**Background**

Television news studios run several cameras on the same sets every day, each with its own operator. Broadcasters want one person in the control room to recall stored shots on all of them. They need a robotic TV camera pedestal: a base that drives over the floor, a column that lifts during a shot, and a servo pan and tilt head.

**Goals**

- Carry 70 kg of camera, lens and prompter on the head. The column must bear 145 kg, so that heavier heads can be fitted.
- Lens axis down to 1,150 mm or lower and up to 1,500 mm or higher, with at least 580 mm of travel. Lower is welcome, for seated guests.
- Move in any direction at 300 mm/s without turning the base. Lift at 300 mm/s.
- Pan 175° each way at 60°/s; tilt 35° each way at 45°/s.
- Let an operator take over by hand, also with the drives off.

**Constraints**

- Base within 1,250 by 1,100 mm; at most 400 kg with its camera.
- No tipping under a 250 N push at lens height, fully raised.
- Level studio floors with trailing cables, which it must not run over. Crew of 100 kg will step on the base.
- 230 V mains, 1,000 W of drive power.
- It stops when it touches anything. Closing gaps leave 25 mm for a finger (ISO 13854).
- Head mount: flat, four M10 bolts on a 160 mm circle. Camera: two M10 base screws, 80 mm apart.
- 40 a year, as a premium product: reliability on air comes before price.
- The maker is a small machinery builder. It cannot pay for moulds or press dies, and a few fitters do all the setting by hand.

The designer's answer:

**What the loads come to**

Five motions are needed: travel, steer, lift, pan and tilt. I allow 353 kg with the camera gear, and about 10 kg more at the full 70 kg. A third of that is 1,190 N on each of three wheel units. A person on one corner adds up to 1,150 N there and a tilted camera some 160 N, so I size a unit for 2,500 N and assume that one tyre may take it all.

**A base that crabs**

Four wheels would rock on a slightly uneven floor; three always stand. Separate steering and drive motors at each corner would need six servos and software to keep them parallel. I use two servos and two perimeter chains, one to steer all units and one to drive them. The base keeps its heading, so the floor cables do not wind up.

The units stand 416 mm from the column, which puts the tipping edge 208 mm out. A camera at full tilt moves the centre of mass by about 28 mm, and the batteries, which share one bay, by up to 18 mm. At full height the base then resists 353 × 9.81 × 0.162 / 1.70 = 330 N.

Each unit has twin 150 mm tyres, 50 mm either side of the steering axis. One is driven through 16:24 bevel gears and its twin runs free. The gear ratio equals wheel radius over offset, 75/50, so the driven tyre rolls as the unit steers, and no differential is needed. The 20 mm C45 axle sees 2,500 N × 23 mm at its bearing, or 73 N/mm². The bearing takes up to 3,550 N there, which is above the static rating of a 6804, about 2,300 N. So it is a 16004, rated at about 4,000 N. With both tyres carrying it takes 1,250 N.

- Travel: 0.8 N m × 20 × 2 × 1.5 = 48 N m, or 640 N at the floor before losses. Accelerating 363 kg at 0.5 m/s² takes 180 N, plus rolling drag and what the servo's own rotor needs.
- Steer: 0.32 N m × 200 = 64 N m before losses. Twisting 26 mm wide treads on the spot takes about 0.8 × 3,560 N × 26 mm / 4 = 19 N m.

Every run of both perimeter chains has an acetal shoe on a swing arm. Set against each other, the steering chain's three shoes also bring the wheels parallel.

**Getting low and still reaching up**

One moving stage with 580 mm of stroke would leave the lens at about 1,370 mm when down, which is too high. Two stages with 650 mm between them would start near 1,140 mm. Three stages of 217 mm start at 1,050 mm and end at 1,701 mm. The price is one more collar and one more set of ropes.

The tubes are 254, 203, 152 and 102 mm across with 4.76 mm walls. Round tubes are bought straight but not precise, so the stages run on hard strips and adjustable rollers, not on the tubes. Bronze gibs straddle the strips and pass the pan torque down.

Two sets of three 3 mm wire ropes make the stages rise equally. The lower set is loaded most: 2 × 1,422 N / 3 = 950 N a rope from the payload, against 6 kN.

**Who carries the weight**

Counterweights for 145 kg would add at least as much again and pass the 400 kg limit. A nitrogen ram adds little. Since the head moves three times as far as the first stage, the ram must push three times the load. At 16 bar its 64 mm bore gives 5,150 N: 4,270 N for the payload and the rest for the stages.

The chassis holds a 4.7 litre tank. Over the stroke the ram takes up 0.7 litre and the pressure falls to about 13.9 bar, a loss of some 680 N, or about 950 N in a quick lift, which cools the gas. The lift servo makes that up through a rack: 0.9 N m × 120 / 30 mm = 3,600 N before losses. Without gas it could lift the full load only for moments, but its brake holds 8,000 N, so lost gas alone does not drop the camera.

**Pan and tilt**

Both axes use a hollow strain wave reducer of 100:1 behind a toothed belt. The reducer's own bearing carries the load, helped on the tilt axis by a ball bearing on the far side. Pan has 0.5 × 250 = 125 N m before losses, of which I count on 50. A 70 kg load with a 0.4 m radius of gyration needs 12 N m to reach 60°/s in one second.

The camera stands above the tilt axis, so it wants to fall over. A 70 kg load centred 256 mm up pulls with 101 N m at 35°. Two springs on bars under the platform give 2 × 137 N/mm × 22.1 mm × 16.6 mm = 101 N m there. Near 20° they fall about 11 N m short, which the servo carries. Two capstans set the springs for lighter cameras.

Strain gauges at the pan bars and an encoder in the hand steering ring let the servos follow the operator's hands.

**Making forty a year**

- Chassis: laser-cut steel plates, welded, with a 9.5 mm floor and a 12.7 mm top.
- Deck: three A356 sand castings from one pattern, so 120 a year share it. One gets extra holes for the connector box.
- Head body: also sand cast. Milled from solid it would start as a 38 kg block.
- Head side covers and connector box: sintered PA12, which needs no mould.
- Treads, hood and brackets: folded aluminium.
- Motors, reducers, bevel gears, chains, bearings, valves and connectors: bought.

**Power and touch**

The five motors add up to 1,000 W. A 600 W supply at 48 V floats four lead batteries, which cover the peaks. Five equal amplifier boards need only one spare.

Twenty-four rubber bumper bands hold tape switches, which a safety relay in the stop circuit watches. A switch trips after 1 mm and leaves 21 mm to crush. The relay's 10 ms uses 3 mm of that at 300 mm/s. Stopping in the other 18 mm takes 2.5 m/s², or 910 N. The servo's 400 g rotor, geared 60:1, acts like some 250 kg more and takes another 620 N. The travel brake gives 1,600 N at the tyres, which leaves it only some 3 ms to close.

**Cables**

Floor cables pass a clamp on the deck and plug into one box, where each service has its own connector size. Steel skirts 3 mm above the floor should push cables aside before a wheel reaches them. Two cables loop from the box to an arm on the head, with slack for lift and pan.

**Building and servicing it**

1. Weld the chassis, test the tank, and fit batteries and boards.
2. Put in the wheel units from below and bolt them from above; fit servos and chains.
3. Nest the column from the inside out and bolt it in.
4. Fit lift drive, skirts and deck.
5. Build the head on the bench and set it on the column.
6. Slide the camera on until its catch snaps in, then hang on the prompter.

Each deck casting is held by two screws under its name plate. The tread panels beside it come off first, with two screws each.

**Check against the brief**

- Payload of 70 kg on the head and 145 kg on the column: ropes, ram, brake and balance springs carry it by calculation; the whole load path is to be tested.
- Lens height: met, 1,050 to 1,701 mm for 1,150 to 1,500 mm; travel 651 mm for 580 mm.
- Any direction without turning the base: met; the three units steer together, without end stops.
- Travel and lift at 300 mm/s, pan at 60°/s, tilt at 45°/s: met by motor speed and ratio, with 2,290, 3,820, 2,500 and 2,250 rpm of the 2,390, 4,300, 2,860 and 2,860 rated; to be tested under load.
- Pan 175° each way: met, with stops at 178°.
- Tilt 35° each way: missed in the lowest 87 mm of lift, where the controller ends downward tilt at 26° to keep the prompter's monitor off the connector box. Is full tilt from a lens height of 1,137 mm enough for the buyer?
- Taking over by hand: partly met. With power, pan, tilt and steering follow the hand, but travel and lift do not. With the drives off, a held button lifts the travel brake, but the gearbox must be turned backwards and the hand ring no longer steers; the effort is to be tested. Pan and tilt, the latter with its brake lifted by a knob, must turn their reducers backwards too; that torque has to be worked out from the reducer's data, and may call for clutches. Travel and lift need hand controls that the servos follow, and steering a crank for use without power. The lift cannot be moved by hand with the drives off. I keep its brake off that button, which would drop the camera with the gas lost, and throw the column up with the camera off. The lift brake needs its own button, which also puts a braking resistor across the lift motor to keep either move slow. This resistor has to be sized from the motor's data and tried.
- Base size: met, 1,098 by 951 mm over the bumpers, within 1,250 by 1,100 mm.
- Mass: met with this head, 353 kg, or about 363 kg with 70 kg on it. A heavier head that brings the column to 145 kg would take it slightly past 400 kg. I ask the buyer whether the limit covers such a head.
- Tipping: met by calculation, 330 N against 250 N.
- Trailing cables: to be tested.
- A 100 kg person on the deck: to be tested. If one tyre then carries its corner alone, the axle's bearing takes 3,550 N of the 4,000 N that it is rated at.
- Mains and drive power: met, 230 V and 1,000 W.
- Stop on touch: missed for the base by calculation, as a spring-closed brake takes longer than 3 ms. It needs a stronger travel brake or deeper bands, and then the test. The corners' front bands have tapes of 230 mm, which end about 10 mm from the mitres; the 140 mm ones of the bands beside them would leave about 55 mm bare at each end. The edges between the bands, which no tape reaches, belong to the test. Missed for the head: the prompter reaches about 660 mm from the pan axis, beyond the bumpers, and has no switch. Prompter, camera and pan bars need switches in the stop circuit, the last two muted in hand control, and the pan motor a resistor that brakes it for a second when this circuit opens. How far the prompter's edge then runs on, from 660 mm × 1.05/s = 690 mm/s, is to be tested.
- Finger gaps: 25 mm at the head's shrouds. On the column 25 mm are left between the steering ring's hub and the top collar's screws. With the tubes' even step of 21 mm the hub would come down to about 8 mm above them, so the inner stage and its tracks are 25 − 8 + 3 = 20 mm longer, with 3 mm for the squeeze of the rubber pads under it. The others are to be probed.
- Mounts: met, four M10 on a 160 mm circle for the head and two M10 screws 80 mm apart for the camera.
- Price: not costed.
- Recalling stored shots: the studio's data line reaches the control board, but the software isn't in the model yet; how well a shot repeats is to be tested.
- Reliability on air: not shown. The lives of ropes, chains, belts and bearings have to be worked out, then proved in an endurance run.

Two more weak spots remain. The gibs' 0.06 mm of play adds up to about 0.14° of pan through the column, which the pan encoder does not see. The buyer must say how far a recalled shot may be off, or the gibs need springs that take up the play. And 16 bar in 4.7 litres makes the tank a pressure vessel that needs its own proof. Its relief valve opens at 20 bar, so each tank is pressed with water to 1.43 × 20 = 29 bar; its design and welds are still to be proved.

The model below still lacks the head switches, braking resistors for pan and lift, hand controls, steering crank and lift release button. I hold back its release for these, for the base's stopping distance and for the tank's proof.

design.py (build123d, millimetres) builds the pieces and their assembly, and ends with product, the parts list, where each made piece names the folder of its shop programs. Its other words: bodies: what moves as one, the first standing still; joins: how the copies of a body hold; joints: a tree, each at 0 in the pose drawn; stops: copies that meet at the end of a range; loops: pins that close a linkage; couples: gears, screws, belts and cables; followers: pushed along until they touch; rolls: how it runs on the floor; springs: their two ends; cables: drawn only; order: each copy with the way it comes from, and how far; show: about six seconds of the product at work; along: threaded on before the wire is fixed; pushed: stays until it is moved on; yearly: how many are made in a year; spec: the ratings, loads, sizes and flows of such a product; drives: what moves each axis; tools: tool points with their payload; tolerances: datums, sizes and fits that matter, by piece. Part 1 of 6:

FILE: design.py
"""Robotic studio camera pedestal: a crabbing three-wheel base, a gas-balanced three-stage column and a servo pan and tilt head."""

import math
from contextlib import contextmanager

from build123d import *


X, Y, Z = Vector(1, 0, 0), Vector(0, 1, 0), Vector(0, 0, 1)
O = Vector(0, 0, 0)
CUT, KEEP = Mode.SUBTRACT, Mode.INTERSECT
BOTH, THIRDS = (-1, 1), (0, 120, 240)
PITCH = {3: 0.5, 4: 0.7, 5: 0.8, 6: 1, 8: 1.25, 10: 1.5, 12: 1.75}
CLEAR = {3: 3.4, 4: 4.5, 5: 5.5, 6: 6.6, 8: 9, 10: 11}
CAP_HEAD = {3: 5.5, 4: 7, 5: 8.5, 6: 10, 8: 13, 10: 16}
BUTTON_HEAD = {3: 5.7, 4: 7.6, 5: 9.5, 6: 10.5, 8: 14}
TIGHT = 0.005  # of a ball bearing's seat, on the radius
EDGE_BREAK = 0.3  # of cut edges that a hand meets

# Base outline. A side is drawn facing -y and a corner pointing to +y; each stands three times.
SIDE, NOSE = 355, 524  # column axis to a long side and to a cut corner
SIDE_HALF, NOSE_HALF = (2 * NOSE - SIDE) / math.sqrt(3), (2 * SIDE - NOSE) / math.sqrt(3)
COVER_Z, EDGE_Z, DECK_Z = 220, 300, 312  # the covers' rim, shoulder and top
DECK_SIDE, DECK_NOSE = 235, 330  # where the bevels begin
SIDE_SLOPE = math.degrees(math.atan2(DECK_Z - EDGE_Z, SIDE - DECK_SIDE))
NOSE_SLOPE = math.degrees(math.atan2(DECK_Z - EDGE_Z, NOSE - DECK_NOSE))
COVER_WALL, COVER_FLARE, COVER_R = 5, 3, 8
COVER_LEAN = 90 - math.degrees(math.atan2(COVER_FLARE, EDGE_Z - COVER_Z))
SLOT_X, SLOT_Z, SLOT_L, SLOT_H = 300, 266, 120, 22  # hand slots
TREAD_HALF, TREAD_T, TREAD_SCREW = 216, 3.04, (195, 256)
MAT_L, MAT_W, MAT_RIBS = 416, 104, 8
PLATE_L, PLATE_W, PLATE_T, PLATE_SCREW = 184, 58, 1.52, 55  # name plates
SKIRT_T, SKIRT_Z, SKIRT_SEAM, SEAM_GAP = 1.9, (3, 212), 245, 4
SKIRT_LIFT = 7  # the skirts are the cable guard, and rise by this much in their slots for a sill
SKIRT_SCREW_Z, LONG_SCREWS, CORNER_SCREWS = 114, (200, 228), (260, 288)
BAND_H, BAND_T, BAND_WALL, BAND_LOW, BUMPER_WAY_Z = 88, 34, 3, 12, 80  # bumper bands
BAND_WEB, TAPE_OUT, TAPE_T, RESISTOR_L = 2, 26, 4, 10  # the tape switch lies in the nose: 1 mm trips it, and 21 mm are left to crush
BAND_Z = (BAND_LOW + BAND_H / 2, SKIRT_Z[1] - BAND_H / 2)
BOX_X, BOX_STEP, BOX_Y, BOX_LOW, BOX_HIGH, BOX_WALL = (8, 240), 128, (-226, -148), 38, 105, 3.5  # connector box
BOX_SCREWS = [(x, y) for x in (BOX_X[0] + 8, BOX_X[1] - 8) for y in (BOX_Y[0] + 8, BOX_Y[1] - 8)]
BOX_SOCKETS = {"mains": (165, BOX_Y[0], 70), "camera in": (205, BOX_Y[0], 70), "data": (185, BOX_Y[0], 38), "column": (108, BOX_Y[0], 18),
               "head": (165, BOX_Y[1], 70), "camera out": (205, BOX_Y[1], 70)}
BOX_SWITCH, BOX_RELEASE = (85, BOX_Y[1], 18), (BOX_X[1], -200, 40)
# Each service has a connector of its own size, so that no plug goes into another's socket. Socket, plug and panel thread:
CONNECTORS = {"mains": ("Mains inlet", "Mains plug", 22), "camera": ("Camera socket", "Camera plug", 18), "head": ("Socket", "Plug", 16), "data": ("Data socket", "Data plug", 12),
              "column": ("Signal socket", "Signal plug", 10)}
CONNECTORS |= {"camera in": CONNECTORS["camera"], "camera out": CONNECTORS["camera"], "lens": CONNECTORS["data"], "bars": CONNECTORS["column"]}
BOX_STOP, DECK_WAY, DECK_WAY_D, PANEL_PLAY = (48, -187), (110, -187), 50, 0.4
PANEL_HOLE = 16 + PANEL_PLAY
HOSE_NOTCH_W, HOSE_NOTCH_L = 14, 36  # the cover comes off past the charged gas hose
GROMMET_D, EYE_D, GROMMET_L = 9, 14, 6.3  # sleeves in the holes that hoses and cables pass
CLAMP_AT, CLAMP_SCREW, CLAMP_GAP = (290, -290), 24, 8.2  # squeezes the 9 mm floor cables

# Chassis
FLOOR_Z, FLOOR_T, FLOOR_NOSE, WELL_R = 25, 9.53, 440, 106
TOP_Z, TOP_T, TOP_SIDE, ARM_HALF, ARM_END = 163, 12.7, 160, 100, 514
FLOOR_TOP, TOP = FLOOR_Z + FLOOR_T, TOP_Z + TOP_T
WEB_T, RIB_X, RIB_Y, BULKHEAD_Y = 6.35, 62, 135, 300
POST_X = (180, 300)
PILLAR_Y, REST_AT, REST_H, PILLAR_D = (345, 500), (88, 280), 20, 15.875  # each cover is screwed to two pillars and rests on two more
PILLAR_TOP = DECK_Z - COVER_WALL - REST_H
TANK_D, TANK_WALL, TANK_HALF, TANK_END_T, TANK_Y, TANK_RISE = 139.7, 3.4, 169, 9.53, -272, 76
SENSOR_Y = -148  # floor sensors
BATTERY, BATTERY_X, BATTERY_Y = (76, 181, 167), (-114, -38, 38, 114), -260
STRAP_HALF, STRAP_FOOT, STRAP_Y, STRAP_W, BATTERY_PAD_T = 152.2, 170, -310, 50, 2
TRAY_HALF, TRAY_FOOT, TRAY_Y, TRAY_DEPTH, TRAY_H, TRAY_T = 178, 198, -283, 108, 61, 3.04
BOARD_W, BOARD_L, BOARD_T, BOARD_HOLE, BOARD_RISE = 80, 100, 1.6, (35, 45), 8
BOARD_X = (-129, -43, 43, 129)
AMPLIFIER_PLUGS = {"power": (-14, 42), "motor": (14, 42), "bus left": (-22.5, -43), "encoder": (-7.5, -43), "axis": (7.5, -43), "bus right": (22.5, -43), "hand": (34, -28)}
CONTROL_PLUGS = {"floor 3": (-22.5, 43), "low limit": (-7.5, 43), "floor 1": (7.5, 43), "floor 2": (22.5, 43), "coil": (-34, 22), "supply": (-34, 0), "stop": (34, 22), "high limit": (34, 0),
                 "data": (34, -22), "bus left": (-22.5, -43), "bumper": (-7.5, -43), "head": (7.5, -43), "bus right": (22.5, -43)}
SUPPLY, SUPPLY_HOLE, SUPPLY_PLATE_T, SUPPLY_EAR, EARTH = (225, 124, 41), (75, 25), 3.42, 125, (150, -320)
GEAR_AT, GEAR_SCREW = {"Contactor": (-85, -192), "Fuse block": (0, -192), "Converter": (85, -192), "Bumper relay": (255, -320), "Battery guard": (-255, -320)}, 35
HOIST_AT = (72, 470)  # M12 holes for three lifting eyes

# Wheel units
CHAIN_PITCH, ROLLER_D, TOOTH_W, BIG_TEETH, SMALL_TEETH = 9.525, 6.35, 5.3, 36, 18  # 06B chain
NEAR_LINKS, FAR_LINKS, LOOP_LINKS = 18, 59, 22  # pitches from a sprocket to its tensioner, on to the next sprocket, and in a loop's run
BIG_R, SMALL_R = (CHAIN_PITCH / 2 / math.sin(math.pi / n) for n in (BIG_TEETH, SMALL_TEETH))
WRAP = math.radians(360 / BIG_TEETH)
KINK = Vector(NEAR_LINKS * CHAIN_PITCH, BIG_R).rotate(Axis.Z, math.degrees(WRAP))  # along a run and outward, from the sprocket's axis
WHEEL_Y = (KINK.X + math.sqrt((FAR_LINKS * CHAIN_PITCH) ** 2 - (KINK.Y - BIG_R) ** 2)) / math.sqrt(3)
SERVO_Y = WHEEL_Y - (BIG_R - SMALL_R) * math.sin(WRAP) - math.sqrt((LOOP_LINKS * CHAIN_PITCH) ** 2 - ((BIG_R - SMALL_R) * math.cos(WRAP)) ** 2)
SERVO_D, SERVO_SCREW, SERVO_FLANGE_T, SERVO_BOX, SMALL_HUB = 110, 48, 8, 52, 23
GEARBOX = {"Steering": 100, "Travel": 20, "Lift": 120}  # turns of each servo's rotor for one of its output
STEER_ROWS, TRAVEL_ROWS = (211, 225), (266, 252)  # underside of the teeth: drive loop, perimeter
WHEEL_R, RIM_R, WHEEL_X, WHEEL_W, WHEEL_HOLE = 75, 65, 35, 30, 25
AXLE_D, AXLE_BEARING_X, AXLE_HALF = 20, 24, WHEEL_X + WHEEL_W
AXLE_SHOULDER, AXLE_BEARING_W = 23, 8  # the driven wheel's bearing lies against the shoulder, the other against the crown gear
WHEEL_BUSH_D, WHEEL_BUSH_PRESS = 24, 0.04  # the idle wheel's bush closes by its press, which comes off its journal
CASE_X, CASE_HALF, CASE_Z, CASE_BORE, CAP_SCREW_R = (-33, 27), 38.1, (37, 121), 54, 32
BEVEL_MODULE, PINION_TEETH, CROWN_TEETH = 2, 16, 24
SPINDLE_D, SPINDLE_Z, SPINDLE_SCREW_R, SPINDLE_FLANGE_T = 40, (118, 244), 27.5, 8
SHAFT_D, SHAFT_Z, PINION_PIN_Z = 15, (92, 273.8), 109
HUB_D, HUB_Z, HUB_SCREW_R, TAPER_Z, TAPER_W = 82, (153, 205), 55, (161, 186), 19
# Each run of both perimeter chains has a shoe on a swing arm, which takes up 10 mm. Set against each other, the steering chain's three turn the wheels parallel.
SHOE_R, SHOE_H, SHOE_BORE, SWING_L, SWING_T, SWING_ANGLE, SWING_POST_D, LINK_HALF = 16, 16, 16, 70, 6.35, 45, 28.575, 4.1
STEER_KEY_Z, TRAVEL_KEY_Z, NUT_Z = 218, 259, 233
AXLE_SEAT_R, SHAFT_SEAT_R, CUP_SEAT_R = 21 - TIGHT, 14 - TIGHT, 33.98  # bearings 16004, 6902 and 32008

# Column: index 0 is the fixed tube, 1 to 3 the stages
STROKE, OVERTRAVEL, TUBE_STEP = 217, 10, 21  # of each stage; the upper limit switch trips at the end of the stroke, and the stop pads meet after the overtravel
TUBE_R, TUBE_WALL = (127, 101.6, 76.2, 50.8), 4.76
BORE_R = [r - TUBE_WALL for r in TUBE_R]
INNER_EXTRA = 20  # added length of the inner stage, for a finger's room under the steering ring's hub; the head's heights are given without it
TUBE_TOP = [486 + TUBE_STEP * n + INNER_EXTRA * (n == 3) for n in range(4)]
FOOT_T, BASE_T, BUFFER_H, PAD_H = 19.05, 15.88, 25, 5
FOOT_Z = [FLOOR_TOP] + [FLOOR_TOP + BASE_T + BUFFER_H + n * (FOOT_T + PAD_H) for n in range(3)]
FOOT_TOP = [FLOOR_TOP + BASE_T] + [z + FOOT_T for z in FOOT_Z[1:]]
TUBE_Z = [FLOOR_TOP] + FOOT_TOP[1:]
TRACK_AT = (60, 90, 30, 90)  # bearing of each tube's first track and collar screw
FOLLOWER_AT = {1: 90, 2: 42, 3: 90}  # and of each stage's first foot roller; the middle stage's runs beside the rack
COLLAR_LIP, COLLAR_SPIGOT, WIPER_T = 4, 20, 3
COLLAR_SEAT_R, COLLAR_SEAT_L = [r + 0.4 for r in BORE_R], COLLAR_SPIGOT + 2  # only a tube's mouth is ground, for its collar
STOP_W, STOP_T, STOP_L, STOP_HOLES, STOP_PAD = 15.875, 7.938, 28, (7, 21), (15, 8, 6)  # upper stops on the tracks
STOP_DROP = TUBE_STEP + COLLAR_SPIGOT + STROKE + OVERTRAVEL + STOP_PAD[2]
TRACK_L, TRACK_W, TRACK_T, TRACK_SCREWS = STOP_DROP + STOP_L, 16, 3.04, (7.5, *(STOP_DROP + x for x in STOP_HOLES))
BORE_TRACK_W, BORE_TRACK_SCREWS, FOLLOWER_RISE = 11, (-7, STROKE + OVERTRAVEL + 7), 13  # hard strips under the foot rollers
GIB_X, GIB_HALF, GIB_T, GIB_PLAY, WIPE_GAP = (0.3, 13), 32, 6.35, 0.06, 0.4  # a forked gib straddles each track
GIB_SCREWS, GIB_DOWELS = [(4.5, s * y) for s in BOTH for y in (13, 27.5)], [(7.5, s * 20.5) for s in BOTH]
GIB_RELIEF_W, GIB_RELIEF_H = 13, 3.2  # clears the track's top screw when the column is down
GUIDE_D, GUIDE_W, GUIDE_SINK, GUIDE_SET, GUIDE_SCREW = 16, 11, 8.2, 0.7, 10  # guide rollers; two set screws behind each axle move it by 0.7 either way
SHEAVE_R, SHEAVE_SEAT, SHEAVE_DROP, ROPE_D, ROPE_HOLE = 24, 4.6, 50, 3, 11
SEAT_W, SEAT_T, SEAT_L, SEAT_SCREW = 19.05, 7.938, 50, 16  # each sheave's seat bears on the bore along both its long edges
ANCHOR_L, ANCHOR_OUT, PACK_D, PACK_H, WRENCH_WAY = 42, 17, 18, 7, 21  # the ropes are set from below, on disc springs that share the load
BUFFER_R, BUFFER_AT, COLUMN_BOLT_R, COLUMN_BOLT_AT = (86, 60, 56), 30, 68, 20
RAM_BORE, RAM_D, RAM_TOP, RAM_CAP_T, ROD_D, ROD_WALL, PISTON_Z = 64, 76.2, 390, 9.53, 25.4, 4.76, 340  # the piston stays 18 mm from the barrel's welds
RAM_FOOT_R, RAM_FOOT_H, RAM_FLAT, ROD_SINK, RAM_SCREW_R, RAM_SCREW_HOLE = 40, 20, 37, 3, 17, 6.5  # the foot finds its place under the barrel before it is tightened
GAS_AT, GAS_PIPE_L, GAS_PIPE_HOLE = 0, 100, 14
RACK_AT, RACK_W, RACK_H, RACK_Z = 30, 22.225, 15.875, (17, 262)
LIFT_MODULE, LIFT_TEETH, LIFT_Z, LIFT_HALF, LIFT_SCREW_R = 3, 20, 253, 76, 30
LIFT_Y = -(TUBE_R[1] + RACK_H - LIFT_MODULE + LIFT_MODULE * LIFT_TEETH / 2)
LIFT_BOLTS = [(x, y) for x in (-47, 47) for y in (-168, -200)]
LIFT_BACK, BUSH_D, WINDOW = -215, 26, (31, 15, 6)
BLOCKS = {"drag": (198, 450), "lock": (284, TUBE_TOP[0] - COLLAR_SPIGOT / 2), "limit": (196, 365)}  # bearing and height of each block's thread
BLOCK_HALF, BLOCK_OUT, BLOCK_Z, BLOCK_SCREW, LOCK_GUIDE_D = 25, 152, (-18, 44), 17, 12.5
GAUGE_AT, GAUGE_Z, GAUGE_PORT_R = 287, 400, 141
LOW_LIMIT, LIMIT_GAP, LIMIT_L, LIMIT_MARK = (258, 83), 2, 60, 20
CARD_AT, CARD_Z, CARD_SCREW = 262, 410, 35  # pressure chart holder
MOUNT_Z, MOUNT_D, MOUNT_BOLT_R, MOUNT_T = 578, 186, 80, 13  # four-bolt flat head mount
RING_R, RING_D, RING_HUB_D, RING_LIP, SPOKE_T, RING_BEARING = 184, 22.225, 137, 2, 12.7, (100, 125, 13)
RING_DROP, SPOKE_KINKS, RING_WAY_D, RING_WAY_Z = 22, (88, 140), 14, 3.5  # the spokes are cranked down, so that cable arm and monitor pass a finger's room over the ring
RING_Z = TUBE_TOP[3] - RING_DROP

# Head, with y the way the camera looks
PAN_POSE, PAN_RANGE, TILT_RANGE = 22, 175, 35  # the ranges are the controller's
PAN_STOP, TILT_STOP, FINGER = 178, 36, 25  # buffered stops, and the gap of ISO 13854 that is left at them
FREE_LIFT = 29  # below this lift of each stage the controller ends downward tilt at 26 degrees, which keeps the monitor a finger's room over the connector box
TILT_Z = MOUNT_Z + 200
BODY_Z, BODY_HALF, BODY_END, BODY_EAVE, BODY_R = 594, 96, 138.5, 750, 80
BODY_FLOOR, BODY_ROOM, END_TOP, DRAFT = (617, 628), (83, 126), 734, 1.2
WAVE_D, WAVE_FLANGE_D, WAVE_FLANGE_T, WAVE_SCREW_R, WAVE_OUT_R, WAVE_IN_R = 115, 147, 11, 66, 36, 22.5  # size 32 hollow unit
WAVE_OUT, WAVE_BACK, WAVE_IN, WAVE_PILOT_D, WAVE_PILOT = 25, -32.5, -39.5, 97, 2
# Pan stop: a lug under the reducer's flange pushes a loose shoe along a groove in the foot, against the buffer at either end
LUG_R, LUG_HALF, LUG_T, DOG_HALF, DOG_H, DOG_PLAY = (58.5, 73.5), 22, 12.7, 10, 15.88, 0.3
GROOVE_R, GROOVE_W, GROOVE_Z, GROOVE_AT, BUFFER_D, BUFFER_L = 65.5, 12, (8, 15.5), PAN_POSE + 270, 11.9, 7
DOG_TRAVEL = PAN_STOP - 180 + LUG_HALF + DOG_HALF
GROOVE_HALF = DOG_TRAVEL + DOG_HALF + math.degrees(math.asin(BUFFER_D / 2 / GROOVE_R))
PAN_RING_Z, READ_GAP = 12.5, 0.8  # the encoder ring lies in a step of the foot, 1.5 under the turning body
SECTOR_R, SECTOR_T, SECTOR_SCREW_R, SECTOR_SCREW_AT = (39, 54), 9.53, 46.5, (-55, 0, 55)  # tilt stops
PULLEY_W, BELT_W, BELT_PITCH, WAVE_TEETH = 14, 9, 3, 75  # HTD 3M
PAN_TEETH, TILT_TEETH, PAN_SPAN, TILT_SPAN, TILT_LEAN = 30, 25, 88.1, 117.6, 5
MOTOR_D, MOTOR_SCREW_R, MOTOR_POST, MOTOR_PLATE_T, PAN_POST, TILT_POST = 72, 23, (40, 19), 4.76, 50, 70
CAN_Y, CAN_Z = TILT_SPAN * math.sin(math.radians(TILT_LEAN)), TILT_Z - TILT_SPAN * math.cos(math.radians(TILT_LEAN))
SHELL, CASING_X, CAN_X, CAN_D, DOME_X, LID_X = 3, -178, -252, 96, -166, 140
CASING_SCREWS, DOME_SCREWS, LID_SCREWS = [(-76, 609), (122, 609), (114, 748), (-78, 700)], [(-87, TILT_Z), (87, TILT_Z)], [(-118, 606), (118, 606), (-112, 755), (112, 755)]
LEFT_WAY, RIGHT_WAYS, HEAD_BOARDS = (-58, 662), [(-95, 718), (95, 718)], [(-56, 646), (56, 646)]
HEAD_SOCKET, HEAD_STOP, KNOB_X, PAN_READER_Y = (-135, 134, 640), (-55, 800), -196, -84
LID_SOCKETS = {"lens": (50, 800), "bars": (0, 830)}
CASING_SEAM_X, DOME_PANEL = -168, ((0, 64), (771, 791))
ARM_SCREWS, ARM_ROOT, ARM_ANGLE, ARM_L, ARM_Z, ARM_T = [(-118, 606), (-118, 640)], -96, 30, 315, (571, 597), 6.35  # cable arm
CRADLE_HALF, CHEEK_T, CHEEK_R, CHEEK_NECK, PLATFORM_RISE, CHEEK_SCREWS = 82, 12.7, 56.5, 34, 73, (-27, -13, 13, 27)
TRUNNION_SCREW_R, ENCODER_SCREW_R, CHEEK_BORE, SPIGOT_D, PIN_D, WAY_D = 23, 28, 48, 20, 14, 22
CRANK, GUIDE_DROP, BAR_X, BEAM_SQ, ROCKER_HALF, ROCKER_W, CROSS_HALF = 42, 82, 30, 19.05, 80, 50.8, 66  # tilt balance
# The springs go in at their free length. Over their cups' travel they balance from a 20 kg camera to the rated load
SPRING_D, SPRING_WIRE, SPRING_COILS, SPRING_FITTED, SPRING_FREE, SPRING_SINK = 45, 8, 6, 82, 94, 3
CUP_TRAVEL, CUP_SPIGOT, CUP_STOP_D = 17, 10, 3  # a cross pin in the bar stops each cup, so that no tilt closes the coils
CAPSTAN_D, CAPSTAN_T, TOMMY_D, TOMMY_DEPTH, CUP_T = 40, 9, 6, 8, 4
CAPSTAN_Z = CRANK - BEAM_SQ / 2 - CAPSTAN_T / 2
SHIELD_R, SHIELD_T, SHIELD_HALF, SHIELD_DROP, SHIELD_SCREWS = 58.5, 2.5, 68.5, 18, [(0, -21), (0, 21)]
PLATFORM_T, PLATFORM_Y, PLATFORM_HALF = 15.88, (-205, 160), 60  # it passes a finger's room inside the body's side walls
ADAPTOR_HALF, ADAPTOR_Y, ADAPTOR_H, DOVE_HALF, DOVE_H, DOVE_ANGLE = 63.5, (-260, 130), 28.575, 48, 15, 60
ADAPTOR_SCREWS = [(x, y) for x in (-24, 24) for y in (-155, -25, 105)]
WEDGE_Y, WEDGE_H, WEDGE_CLAMPS, WEDGE_CLAMP_RISE = (-310, 70), 16, (-228, -198), 7
WEDGE_NOSE, WEDGE_TAPER, RAMP_H, RAMP_ANGLE = 34, 30, 6, 22  # the nose finds the channel from 5 mm off, and its ramp presses the catch down
WEDGE_TRAVEL, WEDGE_SHIFT = 40, 160  # the load slides either way to balance; without the prompter the wedge takes the beam's rear holes
WEDGE_GROOVE_X, WEDGE_GROOVE_W = -40.5, 9  # the knobs press on its floor
WEDGE_GROOVE_Y = [y + s * (WEDGE_TRAVEL + 5) for y, s in zip(WEDGE_CLAMPS, BOTH)]
CATCH_AT, CATCH_PIN, CATCH_TRAVEL, CATCH_THREAD, CATCH_SPACER = (32, -245), 6, 6, 20, 7  # a sprung pin snaps into a groove under the wedge, and ends its travel both ways
WEDGE_SCREWS = [(x, y) for x in (-22, 22) for y in (-210, -20)]
BEAM_T, BEAM_HALF, BEAM_Y, TEE_Y, TEE_SCREWS = 19.05, 80, -436, (250, 325), (272, 310)
SHELF_T, SHELF_Y = 15.88, (-448, -60)
SHELF_SCREWS = [(x, y) for x in (-62, 62) for y in (-380, -90)]
CAMERA_SCREWS, LENS_SCREW = (-350, -270), 100
PLATFORM_Z = TILT_Z + PLATFORM_RISE
ADAPTOR_Z = PLATFORM_Z + PLATFORM_T
WEDGE_Z = ADAPTOR_Z + ADAPTOR_H - DOVE_H
BEAM_Z = WEDGE_Z + WEDGE_H
SHELF_Z = BEAM_Z + BEAM_T
CAMERA_Z = SHELF_Z + SHELF_T
YOKE_SQ, YOKE_HALF, YOKE_Y, YOKE_SCREW = 31.75, 100, -189, 45  # carries the pan bars
KNUCKLE_D, KNUCKLE_W, ROSETTE_T, PAN_BAR_D, PAN_BAR_START, PAN_BAR_L, PAN_BAR_DROOP = 50, 32, 6, 22.225, 10, 430, (19, -2)
KNUCKLE_BORE, PAN_BAR_WALL, GRIP_D, GRIP_L, SLEEVE_L = 22.5, 3, 35, 122, 340
PEG_R, PEG_D, PEG_L = 14, 6, 5  # four drive pegs behind each rosette
BAR_SENSOR, BAR_SENSOR_X = (30, 22, 6), 80  # strain gauges on the yoke feel the hand on either bar, and the drives follow it

# Camera gear and prompter
CAMERA_HALF, FINDER_HALF, LENS_HALF, LENS_Z, MONITOR_HALF = 108, 126, 105, 1030, 212
MIRROR_FOOT, MIRROR_ANGLE, MIRROR_L = (256, 922), 45, 492
FRAME_T, BRACKET_T, FRAME_HALF = 4.76, 3.04, (212, 274)  # at its foot and at its lip
HOOD_T, HOOD_RIM, HOOD_BACK = 1.52, 17, (152, 320, 1170)
HOOD_SCREWS, TAB_SCREWS, TAB_X = (70, 310, 440), (110, 180, 250), 196  # along the mirror
GLASS_S, GLASS_HALF, GLASS_T, GLASS_LAP = (60, 440), (168, 215), 3, 10
MONITOR_SCREWS = [(330, 765), (410, 765), (330, 835), (435, 835)]


# ---- Features

def sin(angle):
    return math.sin(math.radians(angle))


def cos(angle):
    return math.cos(math.radians(angle))


def tan(angle):
    return math.tan(math.radians(angle))


def polar(r, angle, z=0, aside=0):
    """The point r out at that bearing, moved aside along the tangent."""
    return Vector(r * cos(angle) - aside * sin(angle), r * sin(angle) + aside * cos(angle), z)


def circle_of(r, count, z=0, start=0):
    return [polar(r, start + 360 * k / count, z) for k in range(count)]


def four(x, y, z=0, about=O):
    return [Vector(a * x, b * y, z) + about for a in BOTH for b in BOTH]


def trapezoid(halves, ends):
    return [(-halves[0], ends[0]), (halves[0], ends[0]), (halves[1], ends[1]), (-halves[1], ends[1])]


def level(points, z):
    return [Vector(x, y, z) for x, y in points]


def on(at, along=Z, x=None):
    """The place whose z axis points that way."""
    return Plane(origin=at, x_dir=x, z_dir=along).location


def point(place, *p):
    return (place * Pos(*p)).position


def way(place, v):
    return point(place, v) - place.position


def span(size):
    return size if isinstance(size, tuple) else (-size, size)


def outline(plane, points, r=0):
    with BuildSketch(plane) as sketch:
        Polygon(*points, align=None)
        if r:
            fillet(sketch.vertices(), r)
    return sketch.sketch


def prism(plane, points, amount, r=0, mode=Mode.ADD):
    extrude(outline(plane, points, r), amount=amount, dir=plane.z_dir, mode=mode)


def block(x, y, z, r=0, mode=Mode.ADD):
    """A block between limits; one number is a half size."""
    (x0, x1), (y0, y1), (z0, z1) = span(x), span(y), span(z)
    prism(Plane.XY.offset(z0), [(x0, y0), (x1, y0), (x1, y1), (x0, y1)], z1 - z0, r, mode)


def rod(d, length, at=O, along=Z, mode=Mode.ADD):
    with Locations(*[on(p, along) for p in (at if isinstance(at, list) else [at])]):
        Cylinder(d / 2, length, align=(Align.CENTER, Align.CENTER, Align.MIN), mode=mode)


def hexagon(flats, z, height, mode=Mode.ADD):
    prism(Plane.XY.offset(z), circle_of(flats / 2 / cos(30), 6), height, mode=mode)


def broken(profile):
    """A lathe profile of (radius, z) corners; a third number chamfers that corner."""
    corners = []
    for before, here, after in zip(profile[-1:] + profile, profile, profile[1:] + profile[:1]):
        at = Vector(*here[:2])
        corners += [at + (Vector(*p[:2]) - at).normalized() * here[2] for p in (before, after)] if len(here) > 2 else [at]
    return [(p.X, p.Y) for p in corners]


def turned(profile, mode=Mode.ADD):
    revolve(outline(Plane.XZ, broken(profile)), Axis.Z, mode=mode)


def bore(points, along, profile):
    tool = Solid.revolve(outline(Plane.XZ, profile).face(), 360, Axis.Z)
    add([on(p, along) * tool for p in points], mode=CUT)


def drill(points, along, d, depth):
    rod(d, depth, list(points), along, CUT)


def pin_holes(points, along, d, depth):
    bore(points, along, [(0, 0), (d / 2, 0), (d / 2, depth), (0, depth + d / 2 * tan(31))])


def slot(plane, spots, travel, width, depth):
    """Slots that run from the spots along the plane's y."""
    with BuildSketch(plane) as slots:
        with Locations(*[Vector(p) + Y * travel / 2 for p in spots]):
            SlotCenterToCenter(abs(travel), width, rotation=90)
    extrude(slots.sketch, amount=depth, dir=plane.z_dir, mode=CUT)


def tap(points, along, m, depth, blind=True):
    """Threaded holes; a blind one is drilled three pitches deeper."""
    core, deep = (m - PITCH.get(m, 1)) / 2, depth + 3 * PITCH.get(m, 1)
    bore(points, along, [(0, 0), (m / 2, 0), (m / 2, depth)] + ([(core, depth), (core, deep), (0, deep + core * tan(31))] if blind else [(0, depth)]))


def counterbore(points, along, m, depth, sunk):
    wide, r = CAP_HEAD[m] / 2 + 0.5 + 0.5 * (m > 6), CLEAR[m] / 2
    bore(points, along, [(0, 0), (wide, 0), (wide, sunk), (r, sunk), (r, depth), (0, depth)])


def countersink(points, along, m, depth):
    wide, r = 1.12 * m, CLEAR[m] / 2
    bore(points, along, [(0, 0), (wide, 0), (r, wide - r), (r, depth), (0, depth)])


def keyseat(d, z, width, length, depth):
    """A closed keyseat on the +x side of a shaft along z."""
    with BuildSketch(Plane.YZ.offset(d / 2 - depth)) as seat:
        with Locations((0, z)):
            SlotOverall(length, width, rotation=90)
    extrude(seat.sketch, amount=depth, mode=CUT)


def keyed_bore(d, width, depth, z):
    rod(d, z[1] - z[0], Z * z[0], mode=CUT)
    block((0, d / 2 + depth), width / 2, z, mode=CUT)


def tube(d, wall, length):
    with BuildPart() as piece:
        rod(d, length)
        rod(d - 2 * wall, length, mode=CUT)
    return piece.part


def sector(radii, half, height, setback=0):
    """A part of a ring, half an angle to either side of x; its ends may be set back from the radii."""
    with BuildPart() as piece:
        add(tube(2 * radii[1], radii[1] - radii[0], height))
        apex = X * setback / sin(half)
        prism(Plane.XY, [apex] + [apex + polar(2 * radii[1], a) for a in (-half, 0, half)], height, mode=KEEP)
    return piece.part


def deck_outline(side, nose):
    half = (2 * nose - side) / math.sqrt(3)
    return [polar(side, a - 90, 0, s * half) for a in THIRDS for s in BOTH]


class Folded:
    """Sheet metal from the sharp corners of its panels, all on one face of the sheet. The metal lies on the side from which the first panel's corners run
    anticlockwise. Each flange is (number of its parent, corners), and its first two corners lie on the fold."""

    def __init__(self, t, r, first, *flanges):
        self.t, self.r, self.bends = t, r, []
        self.faces = [Face(Wire.make_polygon(first))]
        self.normals = [self.faces[0].normal_at()]
        for parent, corners in flanges:
            face, at, up = Face(Wire.make_polygon(corners)), Vector(corners[0]), self.normals[parent]
            along = (Vector(corners[1]) - at).normalized()
            across = lambda v: (v - along * v.dot(along)).normalized()
            out, leg = across(at - self.faces[parent].center()), across(face.center() - at)
            angle = math.degrees(math.atan2(leg.dot(up), leg.dot(out)))
            setback = (r + t * (angle > 0)) * tan(abs(angle) / 2)
            normal = up * cos(angle) - out * sin(angle)
            zone = Solid.make_box(4000, 2 * setback, 2, Plane((-2000, -setback, -1)))
            self.faces[parent] = (self.faces[parent] - on(at, up, along) * zone).face()
            self.faces.append((face - on(at, normal, along) * zone).face())
            self.normals.append(normal)
            self.bends.append(dict(parent=parent, child=len(self.faces) - 1, along=out.cross(up), out=out, leg=leg, angle=angle, start=at - out * setback, end=at + leg * setback))
        for bend in self.bends:
            ends = [[(Vector(v) - bend[at]).dot(bend["along"]) for v in self.faces[bend[who]].vertices() if abs((Vector(v) - bend[at]).dot(bend[to])) < 1e-4]
                    for who, at, to in (("parent", "start", "out"), ("child", "end", "leg"))]
            bend["span"] = max(map(min, ends)), min(map(max, ends))

    def fold(self):
        parts = [Solid.extrude(face, normal * self.t) for face, normal in zip(self.faces, self.normals)]
        for bend in self.bends:
            up, rising = self.normals[bend["parent"]], bend["angle"] > 0
            a, b = (bend["start"] + bend["along"] * s for s in bend["span"])
            axis = Axis(a + up * (self.r + self.t if rising else -self.r), bend["along"] * (1 if rising else -1))
            parts.append(Solid.revolve(Face(Wire.make_polygon([a, b, b + up * self.t, a + up * self.t])), abs(bend["angle"]), axis))
        add(parts[0].fuse(*parts[1:], tol=1e-4).clean())

    def break_edges(self, piece, size):
        """Breaks the cut edges on both faces of the sheet; the short ones at the bends' ends are drawn square"""
        flat = lambda f: f.geom_type == GeomType.PLANE and any(abs(f.normal_at().dot(n)) > 0.9999 and abs((f.center() - p.center()).dot(n) - self.t / 2) < self.t for p, n in zip(self.faces, self.normals))
        bent = lambda f: f.geom_type == GeomType.CYLINDER and max(edge.length for edge in f.edges().filter_by(GeomType.LINE)) > 2 * self.t
        rims = [edge for face in piece.faces() if flat(face) or bent(face) for edge in face.edges()]
        if size:
            chamfer([edge for edge in rims if edge.length > 20 and sum(edge.is_same(other) for other in rims) == 1], size)


def hat(t, half, toe, depth, height, reach=0):
    """A bridge of sheet with two feet, by its inside sizes; a tongue may reach out toward -y and hook down."""
    strip = lambda a, b: [(a[0], -depth / 2, a[1]), (a[0], depth / 2, a[1]), (b[0], depth / 2, b[1]), (b[0], -depth / 2, b[1])]
    tongue = [(x, y, height) for x, y in ((20 - half, -depth / 2), (20 - half, -reach), (half - 20, -reach), (half - 20, -depth / 2))] if reach else []
    hook = [(0, tongue[1:3] + [(x, y, z - 20) for x, y, z in tongue[2:0:-1]])] if reach else []
    return Folded(t, round(t), strip((half, height), (-half, height)) + tongue, *[(0, strip((s * half, height), (s * half, 0))) for s in BOTH],
                  *[(k, strip((s * half, 0), (s * toe, 0))) for k, s in ((1, -1), (2, 1))], *hook)


# ---- Chassis

SIDES = [Rot(0, 0, a) for a in THIRDS]  # electronics in the front bay, then tank and lift drive, then batteries
CORNERS = SIDES  # steering servo in the rear arm, travel servo in the left one
STRAP_SCREWS = [point(SIDES[2], s * STRAP_FOOT, STRAP_Y) for s in BOTH]
TRAY_SCREWS = four(TRAY_FOOT, 25, about=Y * TRAY_Y)
SUPPLY_SCREWS = [Vector(s * SUPPLY_EAR, TRAY_Y) for s in BOTH]
GEAR_SCREWS = [Vector(x + s * GEAR_SCREW, y) for x, y in GEAR_AT.values() for s in BOTH]
WHEELS = [point(corner, 0, WHEEL_Y) for corner in CORNERS]
RESTS = [point(corner, s * REST_AT[0], REST_AT[1]) for corner in CORNERS for s in BOTH]
PILLARS = [point(corner, 0, y) for corner in CORNERS for y in PILLAR_Y] + RESTS
READER = CORNERS[2] * Pos(54, WHEEL_Y)
READER_SCREWS = [point(READER, 14, s * 8) for s in BOTH]
CHAIN_KINK = Y * WHEEL_Y + polar(KINK.Y, 150, 0, KINK.X)
SHOE_AT = CHAIN_KINK - polar(LINK_HALF + SHOE_R / math.cos(WRAP), 150)
SWING_AT = SHOE_AT - polar(SWING_L, 150 + SWING_ANGLE)
SWINGS = [[corner * on((s * SWING_AT.X, SWING_AT.Y, 0), Z, (s * (SHOE_AT.X - SWING_AT.X), SHOE_AT.Y - SWING_AT.Y, 0)) for corner in CORNERS] for s in (1, -1)]  # steering, travel


def make_floor_plate():
    with BuildPart() as plate:
        prism(Plane.XY, deck_outline(SIDE, FLOOR_NOSE), FLOOR_T, 5)
        drill(WHEELS, Z, 2 * WELL_R, FLOOR_T)
        drill([O], Z, 52, FLOOR_T)  # clears the ram's screws
        drill(circle_of(COLUMN_BOLT_R, 6, 0, COLUMN_BOLT_AT), Z, CLEAR[10], FLOOR_T)
        drill(rope_points(1, 1) + rope_points(2, 1), Z, WRENCH_WAY, FLOOR_T)
        pocket(RACK_AT, (TUBE_R[1] - 3, TUBE_R[1] + RACK_H + 3), RACK_W / 2 + 3, (0, FLOOR_T), 3)
        drill(RESTS, Z, 12, FLOOR_T)  # let the pillars' screws and their driver through
        tap([point(side, 0, SENSOR_Y) for side in SIDES], Z, 18, FLOOR_T, blind=False)
        tap(STRAP_SCREWS + TRAY_SCREWS + SUPPLY_SCREWS + GEAR_SCREWS + [Vector(EARTH)], Z, 5, FLOOR_T, blind=False)
    return plate.part


def make_top_plate():
    root = (TOP_SIDE - ARM_HALF * cos(30)) / sin(30)
    with BuildPart() as plate:
        arm = [(ARM_HALF, root), (ARM_HALF, ARM_END - 30), (ARM_HALF - 30, ARM_END), (30 - ARM_HALF, ARM_END), (-ARM_HALF, ARM_END - 30), (-ARM_HALF, root)]
        prism(Plane.XY, [point(corner, *p) for corner in CORNERS for p in arm], TOP_T, 10)
        prism(Plane.XY, [point(SIDES[1], x, y) for x, y in trapezoid((86, 86), (LIFT_BACK, -100))], TOP_T, 8)  # shelf of the lift drive
        for half, far, r, mode in ((110, -100, 0, Mode.ADD), (STRAP_HALF + 1, -SIDE, 4, CUT)):  # the batteries' stop
            prism(Plane.XY, [point(SIDES[2], x, y) for x, y in trapezoid((half, half), sorted((far, BATTERY_Y + BATTERY[1] / 2 + 0.2)))], TOP_T, r, mode)
        drill([polar(GAUGE_PORT_R, GAUGE_AT)], Z, 9, TOP_T)
        drill([O], Z, 2 * TUBE_R[0] + 1, TOP_T)
        pocket(GAS_AT, (TUBE_R[0] - 10, RAM_FLAT + GAS_PIPE_L + 17), 10, (0, TOP_T), 5)  # lets the column down with its gas pipe
        drill(WHEELS, Z, HUB_D + 0.6, TOP_T)
        drill([point(corner, p + Y * WHEEL_Y) for corner in CORNERS for p in circle_of(HUB_SCREW_R, 4, 0, 45)], Z, CLEAR[8], TOP_T)
        tap([at.position for at in SWINGS[0] + SWINGS[1]], Z, 8, TOP_T, blind=False)
        tap([point(corner, *HOIST_AT) for corner in CORNERS], Z, 12, TOP_T, blind=False)
        drill(PILLARS, Z, CLEAR[6], TOP_T)
        drill([point(corner, 0, SERVO_Y) for corner in CORNERS], Z, SERVO_D + 6, TOP_T)
        tap([point(corner, p) for corner in CORNERS[:2] for p in four(SERVO_SCREW, SERVO_SCREW, about=Y * SERVO_Y)], Z, 8, TOP_T, blind=False)
        tap([point(SIDES[1], *p) for p in LIFT_BOLTS], Z, 8, TOP_T, blind=False)
        tap(READER_SCREWS, Z, 5, TOP_T, blind=False)
    return plate.part


def make_rib():
    length, height = BULKHEAD_Y - RIB_Y, TOP_Z - FLOOR_TOP
    with BuildPart() as rib:
        block(length / 2, height / 2, (0, WEB_T))
        drill([O], Z, 50, WEB_T)  # cooling air for the servo
    return rib.part


def make_bulkhead():
    with BuildPart() as wall:
        block(ARM_HALF - 8, (TOP_Z - FLOOR_TOP) / 2, (0, WEB_T))
    return wall.part


def make_post():
    """Takes the ends of two skirts and of a tread panel."""
    (a, b), lug, top = POST_X, TREAD_SCREW[0] + 15, TREAD_SCREW[1] + 14
    with BuildPart() as post:
        prism(Plane.XY.offset(-WEB_T / 2), [(a, FLOOR_TOP), (b, FLOOR_TOP), (b, COVER_Z - 4), (lug, COVER_Z - 4), (lug, top), (a, top)], WEB_T)
        tap(level([(x, SKIRT_SCREW_Z) for x in LONG_SCREWS + CORNER_SCREWS] + [TREAD_SCREW], WEB_T / 2), -Z, 5, WEB_T, blind=False)
        drill([(SKIRT_SEAM, BUMPER_WAY_Z, WEB_T / 2)], -Z, GROMMET_D, WEB_T)
    return post.part


def make_tank_tube():
    return tube(TANK_D, TANK_WALL, 2 * TANK_HALF)


def make_tank_end():
    with BuildPart() as end:
        rod(TANK_D + 10, TANK_END_T)
        block(45, (-TANK_RISE, 0), (0, TANK_END_T))
        tap([O], Z, 10, TANK_END_T, blind=False)  # M10 x 1 gas port
    return end.part


PILLAR = [(0, 0), (PILLAR_D / 2, 0, 0.5), (PILLAR_D / 2, PILLAR_TOP - TOP, 0.5), (0, PILLAR_TOP - TOP)]


def make_pillar():
    with BuildPart() as pillar:
        turned(PILLAR)
        tap([O], Z, 6, 12)
        tap([Z * (PILLAR_TOP - TOP)], -Z, 6, 12)
    return pillar.part


def strap_sheet():
    return hat(SKIRT_T, STRAP_HALF, STRAP_FOOT + 9, STRAP_W, BATTERY[2] + BATTERY_PAD_T, STRAP_Y - BATTERY_Y + BATTERY[1] / 2)


def make_battery_strap():
    with BuildPart() as strap:
        strap_sheet().fold()
        drill([X * s * STRAP_FOOT for s in BOTH], Z, 6.5, SKIRT_T)
    return strap.part


def tray_sheet():
    return hat(TRAY_T, TRAY_HALF, TRAY_FOOT + 9, TRAY_DEPTH, TRAY_H)


def make_board_tray():
    with BuildPart() as tray:
        tray_sheet().fold()
        drill(four(TRAY_FOOT, 25), Z, 6.5, TRAY_T)
        tap([p for x in BOARD_X for p in four(*BOARD_HOLE, TRAY_H, X * x)], Z, 3, TRAY_T, blind=False)
        for x in BOARD_X:
            block((x - 22, x + 22), 32, (TRAY_H, TRAY_H + TRAY_T), 6, CUT)  # vents
    return tray.part


def make_supply_plate():
    """Lets the power supply be changed from above."""
    with BuildPart() as plate:
        block(SUPPLY_EAR + 10, SUPPLY_HOLE[1] + 12, (0, SUPPLY_PLATE_T), 5)
        drill([X * s * SUPPLY_EAR for s in BOTH], Z, 6.5, SUPPLY_PLATE_T)
        countersink(four(*SUPPLY_HOLE), Z, 4, SUPPLY_PLATE_T)
    return plate.part


# ---- Covers and bumpers

NOSE_FACE = Pos(0, DECK_NOSE, DECK_Z) * Rot(-NOSE_SLOPE, 0, 0) * Pos(0, PLATE_L / 2 + 2)
SIDE_FACE = Pos(0, -DECK_SIDE, DECK_Z) * Rot(SIDE_SLOPE, 0, 0)
SIDE_WALL = Pos(0, -SIDE, EDGE_Z) * Rot(COVER_LEAN, 0, 0)
CLAMP_PLACE = SIDE_FACE * Pos(CLAMP_AT[0], CLAMP_AT[1] + DECK_SIDE)
COVER_SEAT = PILLAR_TOP + 6


def deck_form(inset):
    """The faceted skin of the deck, or the room that far inside it."""
    with BuildPart() as form:
        block(700, 700, (COVER_Z - 20, DECK_Z - COVER_R))
        for facet in (SIDE_FACE, NOSE_FACE, SIDE_WALL, Pos(0, NOSE, EDGE_Z) * Rot(-COVER_LEAN, 0, 0)):
            for side in SIDES:
                split(bisect_by=Plane(side * facet).offset(-COVER_R), keep=Keep.BOTTOM)
        offset(amount=COVER_R - inset)
        split(bisect_by=Plane.XY.offset(COVER_Z))
    return form.part


def drafted(place, x, y, z, slope, mode):
    """A block whose sides lean out by slope as they rise."""
    grown = lambda d: [(x[0] - d, y[0] - d), (x[1] + d, y[0] - d), (x[1] + d, y[1] + d), (x[0] - d, y[1] + d)]
    loft([outline(Plane(place).offset(h), grown((h - z[0]) * tan(slope))) for h in z], ruled=True, mode=mode)


def cover_casting(cored=True):
    """A third of the deck, as cast; a core forms its hollow and its hand slots."""
    under, tall = DECK_Z - COVER_WALL, (COVER_Z, DECK_Z + 10)
    with BuildPart() as cover:
        add(deck_form(0))
        if cored:
            add(deck_form(COVER_WALL), mode=CUT)
            for side, s in ((SIDES[1], 1), (SIDES[2], -1)):
                with BuildSketch(Plane(side * on((s * SLOT_X, -SIDE - 10, SLOT_Z), Y, X))):
                    SlotOverall(SLOT_L, SLOT_H)
                extrude(amount=20, mode=CUT)
        turned([(0, under), (135, under), (135, DECK_Z), (134, DECK_Z + 3), (0, DECK_Z + 3)])  # bead round the column
        turned([(0, COVER_Z), (126, COVER_Z), (129, DECK_Z + 4), (0, DECK_Z + 4)], CUT)
        for side in SIDES[1:]:
            drafted(side, (-TREAD_HALF - 1, TREAD_HALF + 1), (-SIDE - 20, -DECK_SIDE - 14), tall, DRAFT, CUT)  # room for the tread panel
            drafted(side, (-TREAD_HALF, TREAD_HALF), (-DECK_SIDE - 11, -DECK_SIDE + 6), (under - 4, under + 1), 5, Mode.ADD)  # its ledge
            drafted(side * SIDE_FACE, span(TREAD_HALF + 2), (-30, 0), (-TREAD_T, 7), SIDE_SLOPE + 3, CUT)
        loft([outline(Plane.XY.offset(z), [p + Y * y for p in (O, polar(700, 30), Y * 900, polar(700, 150))]) for z, y in zip(tall, (-1.4, 1.1))], ruled=True, mode=KEEP)
        for y in PILLAR_Y:
            height = under + 2 - (y - DECK_NOSE) * tan(NOSE_SLOPE) - PILLAR_TOP
            with Locations((0, y, PILLAR_TOP + height / 2)):
                Cone(9, 10, height)
    return cover.part


def make_corner_cover():
    with BuildPart() as cover:
        add(cover_casting())
        counterbore([(0, y, DECK_Z) for y in PILLAR_Y], -Z, 6, DECK_Z - PILLAR_TOP, DECK_Z - COVER_SEAT)
        tap([point(NOSE_FACE, 0, s * PLATE_SCREW) for s in BOTH], way(NOSE_FACE, -Z), 3, 8, blind=False)
    return cover.part


def make_connector_cover():
    """The corner cover under the connector box."""
    back = CORNERS[2].inverse()
    with BuildPart() as cover:
        add(make_corner_cover())
        drill([point(back, *p, DECK_Z) for p in BOX_SCREWS], -Z, CLEAR[4], COVER_WALL)
        drill([point(back, *DECK_WAY, DECK_Z)], -Z, DECK_WAY_D, COVER_WALL)
        slot(Plane.XY.offset(DECK_Z - COVER_WALL), [point(back, polar(GAUGE_PORT_R, GAUGE_AT))], -HOSE_NOTCH_L, HOSE_NOTCH_W, 2 * COVER_WALL)
        tap([point(back * CLAMP_PLACE, 0, s * CLAMP_SCREW) for s in BOTH], way(back * CLAMP_PLACE, -Z), 5, 8, blind=False)
    return cover.part


def make_hand_pocket():
    """Closes a hand slot against the chains behind it"""
    with BuildPart() as cup:
        for out, depth, mode in ((10, 2, Mode.ADD), (4, 32, Mode.ADD), (2, 30, CUT)):
            with BuildSketch():
                SlotOverall(SLOT_L + 2 * out, SLOT_H + 2 * out)
            extrude(amount=-depth, mode=mode)
    return cup.part


def make_name_plate():
    with BuildPart() as plate:
        block(PLATE_W / 2, PLATE_L / 2, (0, PLATE_T), 2)
        drill([Y * s * PLATE_SCREW for s in BOTH], Z, CLEAR[3], PLATE_T)
    return plate.part


def tread_sheet():
    inner = point(SIDE_FACE, 0, -1, -TREAD_T)
    edge = inner.Z - (SIDE + inner.Y) * tan(SIDE_SLOPE)
    fold = [(-TREAD_HALF, -SIDE, edge), (TREAD_HALF, -SIDE, edge)]
    return Folded(TREAD_T, 4, [(-TREAD_HALF, -SIDE, COVER_Z), (TREAD_HALF, -SIDE, COVER_Z)] + fold[::-1], (0, fold + [(TREAD_HALF, inner.Y, inner.Z), (-TREAD_HALF, inner.Y, inner.Z)]))


def make_tread_panel(edge=EDGE_BREAK):
    sheet = tread_sheet()
    with BuildPart() as panel:
        sheet.fold()
        sheet.break_edges(panel, edge)
        drill([(s * TREAD_SCREW[0], -SIDE, TREAD_SCREW[1]) for s in BOTH], -Y, 6.5, TREAD_T)
    return panel.part


MAT_PITCH = MAT_W / MAT_RIBS
MAT = [(MAT_W, 0), (0, 0), (0, 1.5)] + [((k + 0.5) * MAT_PITCH + u, h) for k in range(MAT_RIBS) for u, h in ((-4.5, 1.5), (-4, 3), (4, 3), (4.5, 1.5))] + [(MAT_W, 1.5)]


def make_tread_mat():
    with BuildPart() as mat:
        prism(Plane.YZ.offset(-MAT_L / 2), MAT, MAT_L)
    return mat.part


def make_long_skirt():
    with BuildPart() as skirt:
        block(SKIRT_SEAM - SEAM_GAP / 2, SKIRT_Z, (0, SKIRT_T), 2)
        slot(Plane.XY, [(s * x, SKIRT_SCREW_Z) for s in BOTH for x in LONG_SCREWS], -SKIRT_LIFT, 6.5, SKIRT_T)
    return skirt.part


def corner_skirt_sheet():
    low, high = SKIRT_Z
    wing = lambda side, s: [point(side, s * x, -SIDE, z) for x, z in ((SIDE_HALF, low), (SIDE_HALF, high), (SKIRT_SEAM + SEAM_GAP / 2, high), (SKIRT_SEAM + SEAM_GAP / 2, low))]
    return Folded(SKIRT_T, 2, [(NOSE_HALF, NOSE, low), (-NOSE_HALF, NOSE, low), (-NOSE_HALF, NOSE, high), (NOSE_HALF, NOSE, high)], (0, wing(SIDES[1], 1)), (0, wing(SIDES[2], -1)))


def make_corner_skirt():
    with BuildPart() as skirt:
        corner_skirt_sheet().fold()
        for side, s in ((SIDES[1], 1), (SIDES[2], -1)):
            slot(Plane(side * on(Y * (1 - SIDE), -Y, X)), [(s * x, SKIRT_SCREW_Z) for x in CORNER_SCREWS], -SKIRT_LIFT, 6.5, SKIRT_T + 2)
    return skirt.part


MITRE = 30
LONG_BAND = 2 * SKIRT_SEAM - SEAM_GAP
NOSE_BAND = 2 * (NOSE_HALF + SKIRT_T * tan(MITRE))
WING_BAND = SIDE_HALF + SKIRT_T * tan(MITRE) - SKIRT_SEAM - SEAM_GAP / 2


def band_section():
    """A hollow D, with a web that carries the tape switch behind its face."""
    with BuildSketch() as section:
        for inset, mode in ((0, Mode.ADD), (BAND_WALL, CUT)):
            with BuildSketch(mode=mode) as skin:
                with Locations((BAND_T / 2, 0)):
                    Rectangle(BAND_T - 2 * inset, BAND_H - 2 * inset)
                fillet(skin.vertices().group_by(Axis.X)[-1], 14 - inset)
        with Locations((TAPE_OUT - BAND_WEB / 2, 0)):
            Rectangle(BAND_WEB, BAND_H - 2 * BAND_WALL)
    return section.sketch


def bumper(length, mitred):
    with BuildPart() as band:
        extrude(Plane.YZ * band_section(), amount=length / 2 + BAND_T, both=True)
        a, b = (length / 2 + 2 * BAND_T * tan(MITRE) * m for m in mitred)
        prism(Plane.XY.offset(-BAND_H), [(-length / 2, 0), (length / 2, 0), (b, 2 * BAND_T), (-a, 2 * BAND_T)], 2 * BAND_H, mode=KEEP)
    return band.part


def make_long_bumper():
    return bumper(LONG_BAND, (0, 0))


def make_nose_bumper():
    return bumper(NOSE_BAND, (1, 1))


def make_wing_bumper():
    return bumper(WING_BAND, (0, 1))

def make_connector_box():
    (x0, x1), (y0, y1), w = BOX_X, BOX_Y, BOX_WALL
    stepped = lambda d: [(x0 + d, -d), (x1 - d, -d), (x1 - d, BOX_HIGH - d), (BOX_STEP + d, BOX_HIGH - d), (BOX_STEP + d, BOX_LOW - d), (x0 + d, BOX_LOW - d)]
    with BuildPart() as box:
        prism(Plane.XZ.offset(-y1), stepped(0), y1 - y0)
        fillet(box.edges().filter_by_position(Axis.Z, 1, BOX_HIGH + 1), 3)
        prism(Plane.XZ.offset(w - y1), stepped(w), y1 - y0 - 2 * w, mode=CUT)
        rod(11, 16, level(BOX_SCREWS, 0))
        drill(level(BOX_SCREWS, 0), Z, 5, 10)  # heat-set inserts
        for name, (x, y, z) in BOX_SOCKETS.items():
            drill([(x, y, z)], Y if y == y0 else -Y, CONNECTORS[name][2] + PANEL_PLAY, w)
        drill([(*BOX_STOP, BOX_LOW)], -Z, PANEL_HOLE, w)
        drill([BOX_SWITCH], -Y, PANEL_HOLE, w)
        drill([BOX_RELEASE], -X, PANEL_HOLE, w)
    return box.part


def make_cable_clamp():
    with BuildPart() as clamp:
        block(14, CLAMP_SCREW + 8, (0, 16), 8)
        fillet(clamp.edges().group_by(Axis.Z)[-1], 3)
        block(14, 15.5, (0, CLAMP_GAP), mode=CUT)
        counterbore([(0, s * CLAMP_SCREW, 16) for s in BOTH], -Z, 5, 16, 6)
    return clamp.part


# ---- Wheel units

CAP_SCREWS = [Vector(CASE_X[1], p.X, WHEEL_R + p.Y) for p in circle_of(CAP_SCREW_R, 4, 0, 45)]
SPINDLE_SCREWS = [polar(SPINDLE_SCREW_R, a, CASE_Z[1]) for a in (68, 135, 225, 292)]


def make_wheel_housing():
    with BuildPart() as case:
        block(CASE_X, CASE_HALF, CASE_Z)
        deep = CASE_X[1] + AXLE_SHOULDER
        lip = deep + AXLE_BEARING_W
        bore([(CASE_X[1], 0, WHEEL_R)], -X, [(0, 0), (CASE_BORE / 2, 0), (CASE_BORE / 2, deep), (AXLE_SEAT_R, deep), (AXLE_SEAT_R, lip), (14.5, lip), (14.5, lip + 2), (0, lip + 2)])
        drill([Z * CASE_Z[1]], -Z, 38, 30)
        tap(CAP_SCREWS, -X, 4, 7.5)
        tap(SPINDLE_SCREWS, -Z, 5, 10)
    return case.part


AXLE_CAP = [(AXLE_SEAT_R, -3, 0.4), (CASE_BORE / 2 - 0.02, -3, 0.5), (CASE_BORE / 2 - 0.02, 0), (38, 0), (38, 6, 0.5), (26, 6), (26, 7, 0.5), (14.5, 7), (14.5, 5), (AXLE_SEAT_R, 5)]


def make_axle_cap():
    with BuildPart() as cap:
        turned(AXLE_CAP)
        countersink(circle_of(CAP_SCREW_R, 4, 6, 45), -Z, 4, 6)
    return cap.part


CROWN_SEAT = 11
IDLE_JOURNAL_R = (AXLE_D - WHEEL_BUSH_PRESS) / 2
AXLE = [(0, 0.2 - AXLE_HALF), (AXLE_D / 2, 0.2 - AXLE_HALF, 0.5), (AXLE_D / 2, -AXLE_SHOULDER), (12, -AXLE_SHOULDER), (12, CROWN_SEAT), (AXLE_D / 2, CROWN_SEAT),
        (AXLE_D / 2, AXLE_BEARING_X + AXLE_BEARING_W), (IDLE_JOURNAL_R, AXLE_BEARING_X + AXLE_BEARING_W + 1), (IDLE_JOURNAL_R, AXLE_HALF, 0.5), (0, AXLE_HALF)]
AXLE_KEYS = ((17.5, 12), (-WHEEL_X - WHEEL_W / 2, 22))  # middle and length: crown gear, driven wheel


def make_axle():
    with BuildPart() as axle:
        turned(AXLE)
        for z, length in AXLE_KEYS:
            keyseat(AXLE_D, z, 6, length, 3.5)
        tap([Z * AXLE_HALF], -Z, 8, 13)
        tap([Z * AXLE[0][1]], Z, 8, 13)
    return axle.part


def wheel_profile(bore_d, width):
    return [(bore_d / 2, 0, 0.5), (RIM_R, 0, 1), (RIM_R, width, 1), (bore_d / 2, width, 0.5)]


DRIVEN_WHEEL, IDLE_WHEEL = wheel_profile(AXLE_D, WHEEL_W), wheel_profile(WHEEL_BUSH_D, WHEEL_W - 0.5)
TYRE = [(RIM_R + 0.05, 0), (WHEEL_R, 0, 2), (WHEEL_R, WHEEL_W, 2), (RIM_R + 0.05, WHEEL_W)]


def make_driven_wheel():
    with BuildPart() as wheel:
        turned(DRIVEN_WHEEL)
        drill(circle_of(40, 6), Z, WHEEL_HOLE, WHEEL_W)
        block((0, AXLE_D / 2 + 2.8), 3, (0, WHEEL_W), mode=CUT)
    return wheel.part


def make_idle_wheel():
    with BuildPart() as wheel:
        turned(IDLE_WHEEL)
        drill(circle_of(40, 6), Z, WHEEL_HOLE, WHEEL_W)
    return wheel.part


def make_tyre():
    with BuildPart() as tyre:
        turned(TYRE)
    return tyre.part


SPINDLE = [(SHAFT_SEAT_R, SPINDLE_Z[0], 0.4), (18.98, SPINDLE_Z[0], 0.5), (18.98, CASE_Z[1]), (33, CASE_Z[1]), (33, CASE_Z[1] + SPINDLE_FLANGE_T, 0.5), (22.5, CASE_Z[1] + SPINDLE_FLANGE_T),
           (22.5, TAPER_Z[0], 0.5), (SPINDLE_D / 2, TAPER_Z[0]), (SPINDLE_D / 2, SPINDLE_Z[1], 1), (SHAFT_SEAT_R, SPINDLE_Z[1], 0.4), (SHAFT_SEAT_R, SPINDLE_Z[1] - 7), (12, SPINDLE_Z[1] - 7),
           (12, SPINDLE_Z[0] + 7), (SHAFT_SEAT_R, SPINDLE_Z[0] + 7)]


def make_steering_spindle():
    with BuildPart() as spindle:
        turned(SPINDLE)  # its top is threaded M40 x 1.5
        drill(SPINDLE_SCREWS, Z, CLEAR[5], SPINDLE_FLANGE_T)
        keyseat(SPINDLE_D, STEER_KEY_Z, 12, 22, 5)
    return spindle.part
